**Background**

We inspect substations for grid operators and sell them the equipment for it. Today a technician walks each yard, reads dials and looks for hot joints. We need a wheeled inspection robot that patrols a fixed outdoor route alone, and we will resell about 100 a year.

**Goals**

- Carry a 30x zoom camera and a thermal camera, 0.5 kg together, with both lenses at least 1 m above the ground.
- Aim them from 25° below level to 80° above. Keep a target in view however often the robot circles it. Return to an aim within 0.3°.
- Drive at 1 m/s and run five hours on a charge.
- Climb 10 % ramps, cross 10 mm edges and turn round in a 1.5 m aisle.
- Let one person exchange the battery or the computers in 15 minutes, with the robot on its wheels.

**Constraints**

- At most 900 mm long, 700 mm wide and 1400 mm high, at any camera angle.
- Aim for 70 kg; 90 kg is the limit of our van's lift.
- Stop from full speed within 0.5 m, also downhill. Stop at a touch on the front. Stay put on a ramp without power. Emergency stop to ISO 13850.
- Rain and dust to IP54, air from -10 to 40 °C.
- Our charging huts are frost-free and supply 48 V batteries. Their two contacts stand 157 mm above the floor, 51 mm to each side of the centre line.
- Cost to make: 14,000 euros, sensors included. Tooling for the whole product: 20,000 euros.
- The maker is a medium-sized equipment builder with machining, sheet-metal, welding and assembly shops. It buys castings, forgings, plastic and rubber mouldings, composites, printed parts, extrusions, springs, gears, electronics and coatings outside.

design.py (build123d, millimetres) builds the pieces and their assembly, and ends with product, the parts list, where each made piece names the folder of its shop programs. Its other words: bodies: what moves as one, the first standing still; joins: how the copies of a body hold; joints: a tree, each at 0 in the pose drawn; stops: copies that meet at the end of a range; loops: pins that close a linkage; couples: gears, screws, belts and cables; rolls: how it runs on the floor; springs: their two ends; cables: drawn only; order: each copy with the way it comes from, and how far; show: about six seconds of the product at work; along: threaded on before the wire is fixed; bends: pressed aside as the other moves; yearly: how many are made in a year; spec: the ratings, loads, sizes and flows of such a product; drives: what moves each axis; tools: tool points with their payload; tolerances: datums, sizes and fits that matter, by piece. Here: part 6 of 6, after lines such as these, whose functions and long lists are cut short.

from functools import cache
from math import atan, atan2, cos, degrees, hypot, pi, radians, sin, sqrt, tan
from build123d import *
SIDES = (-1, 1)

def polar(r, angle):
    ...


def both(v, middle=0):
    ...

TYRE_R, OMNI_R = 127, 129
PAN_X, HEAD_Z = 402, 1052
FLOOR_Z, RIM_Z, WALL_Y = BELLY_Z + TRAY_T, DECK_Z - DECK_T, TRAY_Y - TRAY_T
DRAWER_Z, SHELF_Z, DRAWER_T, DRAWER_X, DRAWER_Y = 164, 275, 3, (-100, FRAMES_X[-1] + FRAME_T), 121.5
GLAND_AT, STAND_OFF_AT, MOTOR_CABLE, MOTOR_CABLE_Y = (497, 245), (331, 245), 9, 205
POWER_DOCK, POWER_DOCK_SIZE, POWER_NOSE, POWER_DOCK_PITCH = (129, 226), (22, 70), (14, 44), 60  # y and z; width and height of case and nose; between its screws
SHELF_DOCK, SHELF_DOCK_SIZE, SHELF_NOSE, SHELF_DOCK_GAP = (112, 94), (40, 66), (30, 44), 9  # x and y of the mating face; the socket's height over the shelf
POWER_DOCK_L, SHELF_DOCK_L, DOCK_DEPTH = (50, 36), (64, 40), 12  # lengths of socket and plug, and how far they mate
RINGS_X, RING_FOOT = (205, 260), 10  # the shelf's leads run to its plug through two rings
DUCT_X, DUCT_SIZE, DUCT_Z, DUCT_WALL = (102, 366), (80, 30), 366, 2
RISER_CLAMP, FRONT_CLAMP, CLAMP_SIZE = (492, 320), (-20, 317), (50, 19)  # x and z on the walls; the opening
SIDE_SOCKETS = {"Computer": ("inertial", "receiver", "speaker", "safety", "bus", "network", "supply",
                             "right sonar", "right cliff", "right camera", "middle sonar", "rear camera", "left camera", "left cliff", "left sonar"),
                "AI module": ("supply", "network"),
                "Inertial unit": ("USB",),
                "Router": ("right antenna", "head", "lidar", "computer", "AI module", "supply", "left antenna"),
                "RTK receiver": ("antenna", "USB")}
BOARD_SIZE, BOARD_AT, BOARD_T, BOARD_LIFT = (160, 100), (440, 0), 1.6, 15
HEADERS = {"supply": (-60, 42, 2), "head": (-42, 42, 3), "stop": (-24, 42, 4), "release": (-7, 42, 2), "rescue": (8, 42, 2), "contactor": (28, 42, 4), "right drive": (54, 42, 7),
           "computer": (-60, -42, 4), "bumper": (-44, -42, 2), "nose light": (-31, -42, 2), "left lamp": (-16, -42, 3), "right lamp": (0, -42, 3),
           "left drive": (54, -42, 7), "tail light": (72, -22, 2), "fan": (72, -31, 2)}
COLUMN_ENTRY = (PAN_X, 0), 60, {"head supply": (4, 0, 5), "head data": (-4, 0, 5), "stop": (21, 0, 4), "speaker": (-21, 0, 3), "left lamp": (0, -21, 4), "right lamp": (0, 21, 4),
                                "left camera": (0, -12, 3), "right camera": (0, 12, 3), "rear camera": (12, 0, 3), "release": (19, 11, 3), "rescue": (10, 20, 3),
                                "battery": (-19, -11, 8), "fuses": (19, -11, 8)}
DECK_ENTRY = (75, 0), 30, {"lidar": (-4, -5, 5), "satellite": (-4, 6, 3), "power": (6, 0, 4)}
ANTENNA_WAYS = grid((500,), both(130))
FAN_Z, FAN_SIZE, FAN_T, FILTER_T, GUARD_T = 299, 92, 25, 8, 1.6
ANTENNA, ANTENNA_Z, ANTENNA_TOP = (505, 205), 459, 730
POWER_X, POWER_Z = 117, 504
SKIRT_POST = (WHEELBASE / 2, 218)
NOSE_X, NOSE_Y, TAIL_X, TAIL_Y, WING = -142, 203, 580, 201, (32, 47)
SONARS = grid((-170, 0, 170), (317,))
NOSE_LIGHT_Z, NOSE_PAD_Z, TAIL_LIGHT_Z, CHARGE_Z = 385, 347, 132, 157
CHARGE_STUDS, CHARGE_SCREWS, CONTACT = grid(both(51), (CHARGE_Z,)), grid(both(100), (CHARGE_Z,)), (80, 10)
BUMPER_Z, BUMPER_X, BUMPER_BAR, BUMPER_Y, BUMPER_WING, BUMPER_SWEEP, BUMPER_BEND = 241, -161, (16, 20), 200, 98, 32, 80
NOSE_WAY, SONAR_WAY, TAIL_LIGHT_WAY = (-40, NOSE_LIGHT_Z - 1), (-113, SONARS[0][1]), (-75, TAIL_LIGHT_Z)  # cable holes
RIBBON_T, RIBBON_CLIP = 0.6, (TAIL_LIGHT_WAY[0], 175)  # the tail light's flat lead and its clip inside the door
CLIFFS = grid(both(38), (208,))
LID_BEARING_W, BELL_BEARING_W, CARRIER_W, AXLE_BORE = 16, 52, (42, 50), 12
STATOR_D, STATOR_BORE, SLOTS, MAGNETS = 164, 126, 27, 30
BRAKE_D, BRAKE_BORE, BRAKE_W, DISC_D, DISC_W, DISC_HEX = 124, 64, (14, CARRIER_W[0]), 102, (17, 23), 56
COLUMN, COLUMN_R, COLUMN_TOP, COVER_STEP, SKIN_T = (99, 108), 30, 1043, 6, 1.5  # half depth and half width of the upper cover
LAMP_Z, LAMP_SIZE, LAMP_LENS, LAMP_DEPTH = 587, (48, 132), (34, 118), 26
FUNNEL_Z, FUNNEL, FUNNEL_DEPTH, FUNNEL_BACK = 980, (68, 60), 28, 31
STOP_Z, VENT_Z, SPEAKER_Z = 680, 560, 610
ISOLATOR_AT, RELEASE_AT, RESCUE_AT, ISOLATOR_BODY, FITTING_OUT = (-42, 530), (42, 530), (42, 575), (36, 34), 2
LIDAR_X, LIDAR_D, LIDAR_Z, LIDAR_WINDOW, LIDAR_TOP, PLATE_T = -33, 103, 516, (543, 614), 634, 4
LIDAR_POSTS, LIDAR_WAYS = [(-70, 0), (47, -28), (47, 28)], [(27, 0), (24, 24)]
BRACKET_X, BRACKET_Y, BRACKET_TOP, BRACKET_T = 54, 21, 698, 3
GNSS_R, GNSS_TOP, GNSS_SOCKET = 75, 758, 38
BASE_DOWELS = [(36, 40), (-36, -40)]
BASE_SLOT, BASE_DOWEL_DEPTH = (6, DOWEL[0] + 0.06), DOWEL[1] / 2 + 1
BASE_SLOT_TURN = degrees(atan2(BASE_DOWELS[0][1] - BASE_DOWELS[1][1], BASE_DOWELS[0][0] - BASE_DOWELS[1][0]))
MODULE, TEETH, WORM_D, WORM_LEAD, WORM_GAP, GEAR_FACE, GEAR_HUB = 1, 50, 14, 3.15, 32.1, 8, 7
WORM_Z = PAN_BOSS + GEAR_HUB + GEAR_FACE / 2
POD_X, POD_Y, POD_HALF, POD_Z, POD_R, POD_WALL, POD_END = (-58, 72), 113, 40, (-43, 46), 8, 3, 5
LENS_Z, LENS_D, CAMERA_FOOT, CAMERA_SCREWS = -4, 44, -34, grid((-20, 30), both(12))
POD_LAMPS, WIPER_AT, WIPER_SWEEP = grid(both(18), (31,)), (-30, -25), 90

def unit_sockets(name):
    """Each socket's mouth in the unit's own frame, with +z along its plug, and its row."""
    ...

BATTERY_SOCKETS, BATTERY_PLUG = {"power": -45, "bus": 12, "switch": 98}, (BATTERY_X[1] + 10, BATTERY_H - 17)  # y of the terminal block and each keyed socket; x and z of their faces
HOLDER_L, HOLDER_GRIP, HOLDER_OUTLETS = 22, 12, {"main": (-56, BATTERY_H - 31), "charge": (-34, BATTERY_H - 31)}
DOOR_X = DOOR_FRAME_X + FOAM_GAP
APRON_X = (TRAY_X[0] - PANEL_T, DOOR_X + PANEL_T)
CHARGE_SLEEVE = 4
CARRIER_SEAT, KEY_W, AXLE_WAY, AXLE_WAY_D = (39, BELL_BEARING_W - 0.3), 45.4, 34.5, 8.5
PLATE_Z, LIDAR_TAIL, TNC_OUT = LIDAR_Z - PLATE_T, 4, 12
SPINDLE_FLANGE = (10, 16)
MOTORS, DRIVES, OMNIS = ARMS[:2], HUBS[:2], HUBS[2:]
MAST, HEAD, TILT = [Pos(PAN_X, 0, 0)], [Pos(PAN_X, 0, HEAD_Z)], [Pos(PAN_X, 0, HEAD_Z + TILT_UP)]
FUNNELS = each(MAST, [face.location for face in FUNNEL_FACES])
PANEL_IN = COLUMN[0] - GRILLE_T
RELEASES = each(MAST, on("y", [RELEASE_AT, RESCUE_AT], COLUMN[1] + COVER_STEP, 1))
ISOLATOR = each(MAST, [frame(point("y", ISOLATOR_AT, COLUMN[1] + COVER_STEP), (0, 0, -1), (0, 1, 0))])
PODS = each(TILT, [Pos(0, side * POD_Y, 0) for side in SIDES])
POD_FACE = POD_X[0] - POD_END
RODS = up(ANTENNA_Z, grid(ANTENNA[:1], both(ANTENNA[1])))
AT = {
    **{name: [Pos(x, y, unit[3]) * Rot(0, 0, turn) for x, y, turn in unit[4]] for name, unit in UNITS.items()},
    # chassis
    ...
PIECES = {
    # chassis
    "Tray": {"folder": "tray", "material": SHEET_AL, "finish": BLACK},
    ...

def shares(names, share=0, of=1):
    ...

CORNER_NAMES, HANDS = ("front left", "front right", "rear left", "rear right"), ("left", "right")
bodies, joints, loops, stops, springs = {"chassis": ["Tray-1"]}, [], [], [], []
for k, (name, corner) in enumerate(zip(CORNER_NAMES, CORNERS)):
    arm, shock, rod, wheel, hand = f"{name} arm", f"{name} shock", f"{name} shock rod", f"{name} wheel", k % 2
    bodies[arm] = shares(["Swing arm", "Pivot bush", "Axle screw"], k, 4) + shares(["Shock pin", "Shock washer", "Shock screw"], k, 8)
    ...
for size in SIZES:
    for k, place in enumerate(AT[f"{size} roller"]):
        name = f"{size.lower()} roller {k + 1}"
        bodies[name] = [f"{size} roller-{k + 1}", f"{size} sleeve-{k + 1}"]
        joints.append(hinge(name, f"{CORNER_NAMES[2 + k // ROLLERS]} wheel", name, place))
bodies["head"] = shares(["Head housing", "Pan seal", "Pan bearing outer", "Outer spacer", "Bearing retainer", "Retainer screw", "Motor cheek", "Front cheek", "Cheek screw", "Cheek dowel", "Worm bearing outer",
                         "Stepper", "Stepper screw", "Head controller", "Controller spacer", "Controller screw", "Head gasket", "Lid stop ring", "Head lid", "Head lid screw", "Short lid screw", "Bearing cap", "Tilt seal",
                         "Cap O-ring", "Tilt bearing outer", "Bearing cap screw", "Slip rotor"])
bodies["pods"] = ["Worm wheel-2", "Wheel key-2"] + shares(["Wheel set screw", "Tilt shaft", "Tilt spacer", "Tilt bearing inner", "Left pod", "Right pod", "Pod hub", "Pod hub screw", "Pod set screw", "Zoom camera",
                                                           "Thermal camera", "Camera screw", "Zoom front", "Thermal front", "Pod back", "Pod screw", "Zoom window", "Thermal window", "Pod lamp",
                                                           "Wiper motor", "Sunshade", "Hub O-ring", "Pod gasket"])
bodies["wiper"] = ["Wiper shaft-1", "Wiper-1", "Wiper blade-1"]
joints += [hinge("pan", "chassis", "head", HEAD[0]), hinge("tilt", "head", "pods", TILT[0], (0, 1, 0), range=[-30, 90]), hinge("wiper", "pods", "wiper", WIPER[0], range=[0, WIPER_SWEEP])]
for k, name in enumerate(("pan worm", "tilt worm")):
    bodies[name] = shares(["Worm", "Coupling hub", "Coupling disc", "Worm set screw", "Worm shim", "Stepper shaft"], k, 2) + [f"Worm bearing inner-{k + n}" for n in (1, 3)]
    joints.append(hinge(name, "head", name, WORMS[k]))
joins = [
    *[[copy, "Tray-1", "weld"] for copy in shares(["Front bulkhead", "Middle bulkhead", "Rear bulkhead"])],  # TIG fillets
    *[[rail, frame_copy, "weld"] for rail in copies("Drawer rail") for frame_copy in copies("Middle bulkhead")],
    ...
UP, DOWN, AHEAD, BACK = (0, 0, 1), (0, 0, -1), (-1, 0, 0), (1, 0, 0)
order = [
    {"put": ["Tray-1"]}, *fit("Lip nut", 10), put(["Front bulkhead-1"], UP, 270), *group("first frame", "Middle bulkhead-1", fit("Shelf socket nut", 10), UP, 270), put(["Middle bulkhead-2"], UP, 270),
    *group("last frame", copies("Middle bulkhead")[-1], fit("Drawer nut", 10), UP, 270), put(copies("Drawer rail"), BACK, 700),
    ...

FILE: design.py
# ---------------------------------------------------------------- cables
# 48 V: the power button on the deck wakes the battery's protection board. Battery -> 40 A fuse on its terminals -> key isolator on the column -> fuse block;
#   from there 25 A -> contactor -> both drivers (10 A each), and 7.5 A -> 24 V converter, whose second terminals pass it on to the 12 V converter.
# Charging: contacts -> diode -> 15 A fuse on the battery's terminals. The contacts are dead off the dock, and with the key off the dock reaches nothing but the battery.
# 12 V, 8 A, from its converter: computer, AI module and router; the computer feeds the receivers, sensors, speaker and column cameras, the router the lidar.
# CAN: computer -> left driver -> right driver -> battery.
# Hub motors: each driver's 9 mm cable holds three phases of 1.5 mm2 (10 A, and 25 A for 3 s), the brake's pair and the Hall and encoder cable; they part in the axle.
# Stop: the button's two channels and the bumper's monitor hold two force-guided relays on the safety board. These drop the contactor, both drivers' two
#   safe-torque-off inputs, the brakes, and the supply of the pan, tilt and wiper motors. They pull in again only if both, and the contactor, have opened.
# Brakes: an output of their own. They lift only while the stop relays are in, both drivers hold torque and close their brake-release contacts, and the computer asks to drive.
#   So they stay on while the drivers start, fall if one trips or loses its supply, and hold the robot while the head works. A two-way 33 V clamp lets them bite in 45 ms.
#   Until the strip is sound again, the drivers' forward limit inputs are open. A relay bridges it so that the robot can back off, and only back; nothing bridges the stop button.
# Pushing by hand: while the release button is held and the drives are off, the brakes get 24 V, from the rescue socket if the battery is flat.
# Head: 24 V for the controller, 24 V through the stop relays for its motors, and Ethernet pass the slip ring. The controller drives both steppers and the
#   wiper and reads their encoders, and makes 12 V for the cameras; the zoom camera switches its two lamps.
# Cables of 2 mm and more are sheathed and hold supply, return and signals, but for the three phases in the hubs and the two charging leads. Each has its own keyed socket.
# Each lies wholly on one drawer or wholly in the chassis; the drawers' plugs and sockets join them way by way, so none needs slack for a drawer.
# Only the door's leads are plugged by hand, at the drawers' rear edges; their loops let the door come back 150 mm first. Those of the lower covers have loops too.
def cable(d, finish, *corners):
    """A cable through corners, bent at 3.2 diameters. A body's name among them takes the corners that follow."""
    body, marks = "chassis", []
    for corner in corners:
        if isinstance(corner, str):
            body = corner
        else:
            marks.append((body, Vector(corner)))
    ways = [(b[1] - a[1]).normalized() for a, b in zip(marks, marks[1:])]
    through = [(*marks[0], ways[0])]
    for (body, here), before, after in zip(marks[1:], ways, ways[1:]):
        reach = 3.2 * d * tan(radians(before.get_angle(after) / 2))
        through += [(body, here - before * reach, before)] * ((here - before * reach - through[-1][1]).dot(before) > 0.5) + [(body, here + after * reach, after)] * (reach > 0.3)
    through += [(*marks[-1], ways[-1])]
    return {"d": d, "finish": finish, "through": [[body, [round(v, 2) for v in at], [round(v, 3) for v in way]] for body, at, way in through]}


def within(place, *points):
    return [(place * Pos(*p)).position for p in points]


def to_level(corners, level):
    x, y, _ = corners[-1]
    return [*corners, (x, y, level)]


def run(d, finish, level, start, end):
    """Both ends go straight up or down to a level, and the cable crosses there."""
    return cable(d, finish, *to_level(start, level), *to_level(end, level)[::-1])


def socket(name, label, copy=0):
    """A unit's socket; one in the side has room for its plug and a bend in front of it."""
    mouth, row = unit_sockets(name)[label]
    return within(AT[name][copy] * mouth.location, (0, 0, 0), *[(0, 0, 38 + 12 * row)] * (name in SIDE_SOCKETS))


def battery(label):
    """A socket of the battery, and the end of its plug."""
    return [(BATTERY_PLUG[0] + out, BATTERY_SOCKETS[label], BATTERY_Z) for out in (0, 16)]


def fuse_outlet(label, straight):
    y, z = HOLDER_OUTLETS[label]
    return [(x, y, DRAWER_Z + z) for x in (BATTERY_PLUG[0] + HOLDER_L, straight)]


def header(name):
    x, y, _ = HEADERS[name]
    return within(AT["Safety board"][0], (x, y, BOARD_T))


def power_plug(name, start):
    """On the lower drawer: from x = start along a lane inside the ear, and round into the plug."""
    side, lane, x, z = POWER_WAYS[name][:4]
    return [(start, side * lane, z), (x, side * lane, z), (x, side * (POWER_DOCK[0] - POWER_DOCK_SIZE[0] / 2), z)]


def power_socket(name):
    """In the chassis: the same way's mouth, on top of the socket."""
    side, *_, x, y = POWER_WAYS[name]
    return [(x, side * y, POWER_DOCK[1] + POWER_DOCK_SIZE[1] / 2)]


def lane(column):
    return SHELF_DOCK[1] + LANE_PITCH * (column - 2)


def on_shelf(name, d, finish, start):
    """From a unit's socket to the shelf's plug: through the rings into its back, or from the computer into its side."""
    (x, y), behind = SHELF_DOCK, SHELF_DOCK[0] + SHELF_DOCK_L[1]
    for row, names in enumerate(PLUG_SIDE):
        if name in names:
            x, y, z = x + 6 + LANE_PITCH * names.index(name), y - SHELF_DOCK_SIZE[0] / 2, 327 + 8 * row
            return cable(d, finish, *to_level(start, z), (x, y - 20, z), (x, y, z))
    row, column = next((row, names.index(name)) for row, names in enumerate(PLUG_BACK) if name in names)
    y, z = lane(column), 308 + LANE_PITCH * row
    return cable(d, finish, *to_level(start, z), (RINGS_X[1] + 25 + 12 * column, y, z), (behind, y, z))


def in_duct(name, d, finish, start):
    """From a cable entry or the right power socket, forward through the duct and down into the shelf's socket."""
    layer, column = next((layer, names.index(name)) for layer, names in enumerate(DUCT_WAYS) if name in names)
    y, z = lane(column), DUCT_Z + 6 + 6 * layer
    return cable(d, finish, *to_level(start, z), (DUCT_X[1] + 18 + 14 * column, y, z), *to_level([(DUCT_X[0] - 14 - 8 * layer, y, SOCKET_TOP)], z)[::-1])


def from_nose(name, d, finish, *corners):
    """Across the nose ahead of the drawers, back through the clamp on the right wall and into the side of the shelf's socket."""
    k, (x, y, _), side = NOSE_LEADS.index(name), corners[-1], SHELF_DOCK[1] + SHELF_DOCK_SIZE[0] / 2
    z, wall, end = FRONT_CLAMP[1] + LANE_PITCH * (k - 3), WALL_Y - 11, SHELF_DOCK[0] - SHELF_DOCK_L[0] + 12
    across = [] if y > side else [(x, side - 6, z), (x, wall, z)] if abs(corners[-1][2] - z) < 20 else [(x, y, z), (x, wall, z)]
    return cable(d, finish, *corners, *across, (end, wall, z), (end, side, z))


def entering(entry, name, *corners):
    """From a part above the deck to its hole in a cable entry."""
    ((x0, y0), _, ways), (*_, z) = entry, corners[-1]
    return [*corners, (x0 + ways[name][0], y0 + ways[name][1], z if entry is COLUMN_ENTRY else 440)]


def isolator(name, aside, loop_x):
    """From one of the isolator's two sockets, in a loop, to the column's cable entry."""
    wide, deep = ISOLATOR_BODY
    return entering(COLUMN_ENTRY, name, *to_level(within(ISOLATOR[0], (wide / 2, aside, -deep / 2)), 440), (loop_x, 42, 440), (loop_x, 42, 550))


def motor_cables(k):
    side, arm, (x, z), hub = SIDES[k], f"{CORNER_NAMES[k]} arm", GLAND_AT, MOTORS[k]
    parting, over, coils, loop = 22, CARRIER_W[1] + 2, STATOR_BORE / 2 + 2.5, SKIRT_POST[0] - 18
    y, plug = side * MOTOR_CABLE_Y, power_plug(f"{HANDS[k]} motor", 500)
    return [cable(MOTOR_CABLE, POWER, *to_level(socket("Motor driver", "motor", k), plug[0][2]), (400, side * 108, plug[0][2]), *plug),
            cable(MOTOR_CABLE, POWER, (x, side * (POWER_DOCK[0] + POWER_DOCK_SIZE[0] / 2), z), (x, y, z), (loop, y, z), (loop, y, 133),
                  arm, (70, side * 165, 130), (0, side * 150, TYRE_R), *within(hub, (0, 0, parting))),
            *[cable(2.4, POWER, arm, *within(hub, (2, y, parting), (2, y, AXLE_WAY), (18, y, AXLE_WAY), (35, y, over), (coils, y, over))) for y in (-2.5, 0, 2.5)],
            *[cable(1.5, POWER, arm, *within(hub, (-2, y, parting), (-2, y, AXLE_WAY), (-BRAKE_BORE / 2, y, AXLE_WAY))) for y in both(2.5)],
            cable(3, SIGNAL, arm, *within(hub, (-2, 0, parting), (-2, 0, AXLE_WAY), (-18, 0, AXLE_WAY), (-35, 0, over), (-42, 0, over))),
            cable(2, SIGNAL, arm, *within(hub, (-56, 0, over - 0.5), (-coils, 0, over - 0.5)))]


POWER, SIGNAL, DATA = "black rubber", "grey plastic", "#2a62b8 plastic"
BATTERY_Z, SOCKET_TOP, LANE_PITCH, NOSE_RISER = DRAWER_Z + BATTERY_PLUG[1], SHELF_Z + SHELF_DOCK_SIZE[1], 7, DRAWER_X[0] - 5
# the lower drawer's ways: side, lane, x and z at the plug, x and y at the socket
POWER_WAYS = {"left motor": (-1, 89, 546, 242), "battery": (-1, 92, 546, 227, 482, 134), "fuses": (-1, 92, 546, 211, 506, 134),
              "right motor": (1, 89, 546, 242), "converters": (1, 90, 554, 217, 482, 130), "left drive": (1, 90, 554, 226, 494, 130), "right drive": (1, 98, 538, 226, 506, 130),
              "contactor": (1, 98, 538, 217, 482, 137), "bus": (1, 90, 554, 208, 494, 137), "switch": (1, 98, 538, 208, 506, 137)}
# the shelf's ways, row by row from below: at the plug's back and side, at the socket's top and side
PLUG_BACK = [("right antenna", "left antenna", "satellite"), ("bumper", "nose light", "left lamp", "right lamp", "left drive"), ("head data", "lidar", "head supply", "stop", "release"),
             ("rescue", "contactor", "right drive"), ("converters",)]
PLUG_SIDE = [("right sonar", "right cliff", "right camera", "speaker", "bus"), ("middle sonar", "rear camera", "left camera", "left cliff", "left sonar")]
DUCT_WAYS = [("speaker", "left lamp", "stop", "converters", "contactor"), ("left camera", "rear camera", "release", "left drive", "bus"),
             ("head data", "head supply", "rescue", "right drive"), ("right camera", "right lamp", "left antenna", None, "right antenna")]
NOSE_LEADS = ("right cliff", "bumper", "left cliff", "right sonar", "middle sonar", "left sonar", "nose light")
LAMP_BACK, SLIP_Z = COLUMN[1] + COVER_STEP - LAMP_DEPTH - BOARD_T, HEAD_Z + SPINDLE_FLANGE[0] - 2
RIBBON_X, STUD_X = DOOR_X - RIBBON_T / 2 - 0.1, APRON_X[1] - CHARGE_SLEEVE - 7
cables = [
    # on the lower drawer
    cable(8, POWER, *fuse_outlet("main", 440), *power_plug("battery", 490)),
    cable(8, POWER, *to_level(socket("Fuse block", "isolator"), 224), (452, -10, 224), *power_plug("fuses", 462)),
    run(8, POWER, 260, socket("Fuse block", "drives"), socket("Contactor", "in")),
    *[run(7, POWER, 260, socket("Contactor", hand), socket("Motor driver", "supply", k)) for k, hand in enumerate(HANDS)],
    cable(6, POWER, *fuse_outlet("charge", 400), (440, -34, 242), *to_level(socket("Charge diode", "out"), 242)[::-1]),
    cable(5, POWER, *to_level(socket("Fuse block", "converters"), POWER_WAYS["converters"][3]), *power_plug("converters", 0)[1:]),
    cable(4, SIGNAL, *to_level(battery("switch"), POWER_WAYS["switch"][3]), *power_plug("switch", 0)[1:]),
    cable(4, SIGNAL, *to_level(socket("Contactor", "coil"), 252), (425, 20, 252), (440, 98, 217), *power_plug("contactor", 0)[1:]),
    cable(5, SIGNAL, *to_level(socket("Motor driver", "safety"), 248), (430, -10, 243), *power_plug("left drive", 465)),
    cable(5, SIGNAL, *to_level(socket("Motor driver", "safety", 1), POWER_WAYS["right drive"][3]), *power_plug("right drive", 400)),
    cable(4, SIGNAL, *to_level(socket("Motor driver", "bus in"), 218), *power_plug("bus", 465)),
    run(4, SIGNAL, 226, socket("Motor driver", "bus out"), socket("Motor driver", "bus in", 1)),
    cable(4, SIGNAL, *battery("bus"), *to_level(socket("Motor driver", "bus out", 1), BATTERY_Z)[::-1]),
    *motor_cables(0), *motor_cables(1),
    # on the shelf
    on_shelf("converters", 5, POWER, socket("Converter 24 V", "in")),
    run(5, POWER, 341, socket("Converter 24 V", "on"), socket("Converter 12 V", "in")),
    run(5, POWER, 329, socket("Converter 24 V", "out"), header("supply")),
    *[run(5, POWER, level, socket("Converter 12 V", label), socket(name, "supply")) for name, label, level in (("Computer", "computer", 329), ("AI module", "AI module", 335), ("Router", "router", 341))],
    run(4, DATA, 341, socket("Computer", "network"), socket("Router", "computer")),
    run(4, DATA, 323, socket("AI module", "network"), socket("Router", "AI module")),
    run(3, SIGNAL, 341, socket("Computer", "safety"), header("computer")),
    cable(3, SIGNAL, *socket("Computer", "inertial"), *socket("Inertial unit", "USB")[::-1]),
    run(3, SIGNAL, 319, socket("Computer", "receiver"), socket("RTK receiver", "USB")),
    *[on_shelf(name, 4 if name == "bus" else 3, SIGNAL, socket("Computer", name)) for row in PLUG_SIDE for name in row],
    *[on_shelf(name, d, SIGNAL, header(name)) for name, d in (("contactor", 4), ("left drive", 5), ("right drive", 5), ("stop", 4), ("bumper", 3), ("left lamp", 4), ("right lamp", 4))],
    *[on_shelf(name, 3, POWER, header(name)) for name in ("release", "rescue", "nose light")],
    on_shelf("head supply", 5, POWER, header("head")),
    on_shelf("head data", 5, DATA, socket("Router", "head")),
    on_shelf("lidar", 5, DATA, socket("Router", "lidar")),
    on_shelf("satellite", 3, POWER, socket("RTK receiver", "antenna")),
    *[on_shelf(f"{hand} antenna", 3, POWER, socket("Router", f"{hand} antenna")) for hand in HANDS],
    # in the chassis, from the lower drawer's sockets
    run(8, POWER, 358, power_socket("battery"), isolator("battery", 6, 366)),
    run(8, POWER, 358, power_socket("fuses"), isolator("fuses", -6, 428)),
    *[in_duct(name, d, finish, power_socket(name)) for name, d, finish in (("converters", 5, POWER), ("contactor", 4, SIGNAL), ("left drive", 5, SIGNAL), ("right drive", 5, SIGNAL), ("bus", 4, SIGNAL))],
    run(4, SIGNAL, 356, [*to_level(power_socket("switch"), 384), (450, lane(5), 384), (DUCT_X[0] - 5, lane(5), 384)], entering(DECK_ENTRY, "power", (POWER_X, 0, POWER_Z - 20), (POWER_X, 0, 468))),
    # in the chassis, from the column and the deck
    in_duct("stop", 4, SIGNAL, entering(COLUMN_ENTRY, "stop", (PAN_X + COLUMN[0] - 42, 0, STOP_Z))),
    *[in_duct(name, 3, POWER, entering(COLUMN_ENTRY, name, *within(place, (0, 0, -24)), *to_level(within(place, (0, 0, -deep)), top)))
      for name, place, deep, top in zip(("release", "rescue"), RELEASES, (74, 54), (620, 650))],
    *[in_duct(f"{hand} lamp", 4, SIGNAL, entering(COLUMN_ENTRY, f"{hand} lamp", (PAN_X, side * LAMP_BACK, LAMP_Z), *to_level([(PAN_X, side * 55, LAMP_Z)], 660))) for hand, side in zip(HANDS, SIDES)],
    in_duct("speaker", 3, SIGNAL, entering(COLUMN_ENTRY, "speaker", (PAN_X - PANEL_IN + 24, 0, SPEAKER_Z))),

    *[in_duct(f"{hand} camera", 3, SIGNAL, entering(COLUMN_ENTRY, f"{hand} camera", *within(face, (0, 0, -FUNNEL_BACK - 10)))) for hand, face in zip((*HANDS, "rear"), FUNNELS)],
    in_duct("head supply", 5, POWER, [(PAN_X + 4, 0, SLIP_Z)]),
    in_duct("head data", 5, DATA, [(PAN_X - 4, 0, SLIP_Z)]),
    *[in_duct(f"{hand} antenna", 3, POWER, [*within(rod, (0, 0, -16), (0, 0, -29)), (*way, ANTENNA_Z - 29)]) for hand, rod, way in zip(HANDS, RODS, ANTENNA_WAYS)],
    run(5, DATA, 374, [(DUCT_X[0] - 47, lane(0), SOCKET_TOP)], entering(DECK_ENTRY, "lidar", (*LIDAR_WAYS[0], LIDAR_Z + LIDAR_TAIL), (*LIDAR_WAYS[0], 470))),
    run(3, POWER, 384, [(DUCT_X[0] - 47, lane(1), SOCKET_TOP)], entering(DECK_ENTRY, "satellite", *[(LIDAR_X + GNSS_SOCKET, 0, z) for z in (BRACKET_TOP - TNC_OUT, 674)], (44, 12, 674), (44, 12, 590), (28, 12, 560),
                                                                        (*LIDAR_WAYS[1], 535), (*LIDAR_WAYS[1], 470))),
    # in the chassis, from the nose
    from_nose("bumper", 3, SIGNAL, (BUMPER_X - BUMPER_BAR[0] / 2, 0, BUMPER_Z), (NOSE_RISER, 0, BUMPER_Z)),
    from_nose("nose light", 3, POWER, (NOSE_X, *NOSE_WAY), (NOSE_RISER, *NOSE_WAY)),
    *[from_nose(f"{hand} cliff", 3, SIGNAL, (APRON_X[0] + 13, y, z), (NOSE_RISER, y, z)) for hand, (y, z) in zip(HANDS, CLIFFS)],
    from_nose("middle sonar", 3, SIGNAL, (NOSE_X + 6, *SONARS[1]), (NOSE_RISER, *SONARS[1])),
    from_nose("left sonar", 3, SIGNAL, (NOSE_X + 6, *SONARS[0]), (SONAR_WAY[0], *SONARS[0]), (SONAR_WAY[0], 11 - WALL_Y, SONAR_WAY[1]), (NOSE_RISER, -90, SONAR_WAY[1] + 2 * LANE_PITCH)),
    from_nose("right sonar", 3, SIGNAL, (NOSE_X + 6, *SONARS[2]), (SONAR_WAY[0], *SONARS[2]), (SONAR_WAY[0], WALL_Y - 16, SONAR_WAY[1]), (SONAR_WAY[0] + 50, WALL_Y - 11, SONAR_WAY[1])),
    # from the door, through the doorway
    *[cable(3.6, POWER, (STUD_X, y, z), (549, y, z), (549, y, top - 50), (549, bow, top - 50), (549, bow, top), *to_level(socket("Charge diode", pole), top)[::-1])
      for (y, z), pole, bow, top in zip(CHARGE_STUDS, ("minus", "plus"), (-15, 15), (235, 243))],
    run(3, POWER, 316, header("fan"), [(DOOR_X - FILTER_T - 5, -38, FAN_Z - FAN_SIZE / 2), (DOOR_X - FILTER_T - 5, -38, 195), (543, -64, 195)]),
    run(RIBBON_T, POWER, 322, header("tail light"), [(x, TAIL_LIGHT_WAY[0], z) for x, z in ((APRON_X[1], TAIL_LIGHT_Z), (RIBBON_X, TAIL_LIGHT_Z), (RIBBON_X, RIBBON_CLIP[1] - 20), (DOOR_X - 3, RIBBON_CLIP[1] - 10),
                                                                                           (DOOR_X - 3, 270), (556, 270), (556, 185), (543, 185))]),
    # head: from the slip ring to the controller, and from there to the steppers, the cameras and the wiper
    *[cable(2.4, finish, "head", *within(HEAD[0] * Pos(0, y, 0), (0, 0, 35), (0, 0, 85), (-18, 0, 85), (-18, 0, 102), (-41, 0, 102))) for y, finish in ((-2.5, POWER), (0, POWER), (2.5, DATA))],
    *[cable(4, POWER, "head", *within(HEAD[0], (-41, y, 99), (-26, y, 99), (-26, y, 127), (55, y, 127), (55, y, WORM_Z + 21))) for y in (-24, 24)],
    *[cable(2, finish, "head", *within(HEAD[0] * Pos(0, side * (1.1 + x), 0), (-41, side * 4, 96), (-24, side * 4, 96), (-12, side * 3, 83)),
            "pods", *within(TILT[0] * Pos(x, 0, 0), (0, side * 2, -17), (0, side * 7, 0), (0, side * (POD_Y - 21 + side), 0))) for side in SIDES for x, finish in ((-1.1, POWER), (1.1, DATA))],
    cable(2, POWER, "head", *within(HEAD[0], (-41, -9, 96), (-24, -9, 96), (-12, -8, 83)), "pods", *within(TILT[0], (0, -6, -17), (0, -9, -2)),
          *within(PODS[0], (0, 24.2, -2), (0, 24.2, 28), (0, WIPER_AT[0], 28), (0, *WIPER_AT), (POD_X[0] + 34, *WIPER_AT))),
    *[cable(1.5, POWER, "pods", *within(PODS[0] * Pos(0, lead, 0), (-10, y, 22), (-10, y, z), (POD_FACE + 18, y, z))) for y, z in POD_LAMPS for lead in SIDES],
]

product = {
    "name": "Substation inspection robot",
    "yearly": 100,
    "pieces": PIECES, "bodies": bodies, "joins": joins, "joints": joints, "loops": loops, "stops": stops, "springs": springs, "cables": cables, "order": order,
    "bends": [shares(["Shock buffer", "Shock body"], k, 4) for k in range(4)],
    # The pan worm rides on the head, round a wheel that stands still.
    "couples": [{"follows": f"{axis} worm", "drive": axis, "ratio": TEETH, "between": [f"Worm-{k + 1}", f"Worm wheel-{k + 1}"]} for k, axis in enumerate(("pan", "tilt"))],
    "rolls": {"along": list(AHEAD), "wheels": [[f"{CORNER_NAMES[k]} wheel", f"Tyre-{k + 1}"] for k in range(2)]
              + [[f"{CORNER_NAMES[k + 2]} wheel", *shares(["Large roller", "Small roller"], k, 2)] for k in range(2)]},
    "drives": [*[{"joint": f"{CORNER_NAMES[k]} wheel", "by": [f"Stator-{k + 1}", f"Magnet ring-{k + 1}"], "rated": 10, "peak": 30, "speed": 500, "brake": True} for k in range(2)],
               *[{"joint": axis, "by": [f"Stepper-{k + 1}", f"Stepper shaft-{k + 1}"], "rated": 3, "peak": 5.5, "speed": speed} for k, (axis, speed) in enumerate((("pan", 60), ("tilt", 30)))],
               {"joint": "wiper", "by": ["Wiper motor-1", "Wiper shaft-1"], "rated": 0.05, "peak": 0.15, "speed": 180}],
    "tools": [{"on": "Zoom front-1", "at": list((PODS[0] * Pos(POD_FACE, 0, LENS_Z)).position), "payload_kg": 0}],
    "show": [{"move": {"roll": 700, "pan": 45, "tilt": 20}, "seconds": 1.4}, {"move": {"pan": 100, "tilt": 50}, "seconds": 1.5}, {"light": True, "move": {"wiper": WIPER_SWEEP}, "seconds": 0.8},
             {"move": {"wiper": 0, "pan": 50, "tilt": 25}, "seconds": 1.3}, {"move": {"pan": 0, "tilt": 0, "roll": 1400}, "seconds": 1.4}],
    # The flanks of the pan base's slot clock the head on its dowel.
    "tolerances": {"Pan base": {"general": "ISO 2768-mK", "features": [
        {"at": list(Vector(BASE_DOWELS[1]) + Vector(*polar(BASE_SLOT[1] / 2, BASE_SLOT_TURN + side * 90), BASE_DOWEL_DEPTH / 2)), "place": 0.02} for side in SIDES]}},
    "spec": {"size": [778, 598, 1203], "grams": 70000, "volts": 48, "run_hours": 5, "mates": [["Motor cheek-1", "NEMA 17"]]},
}
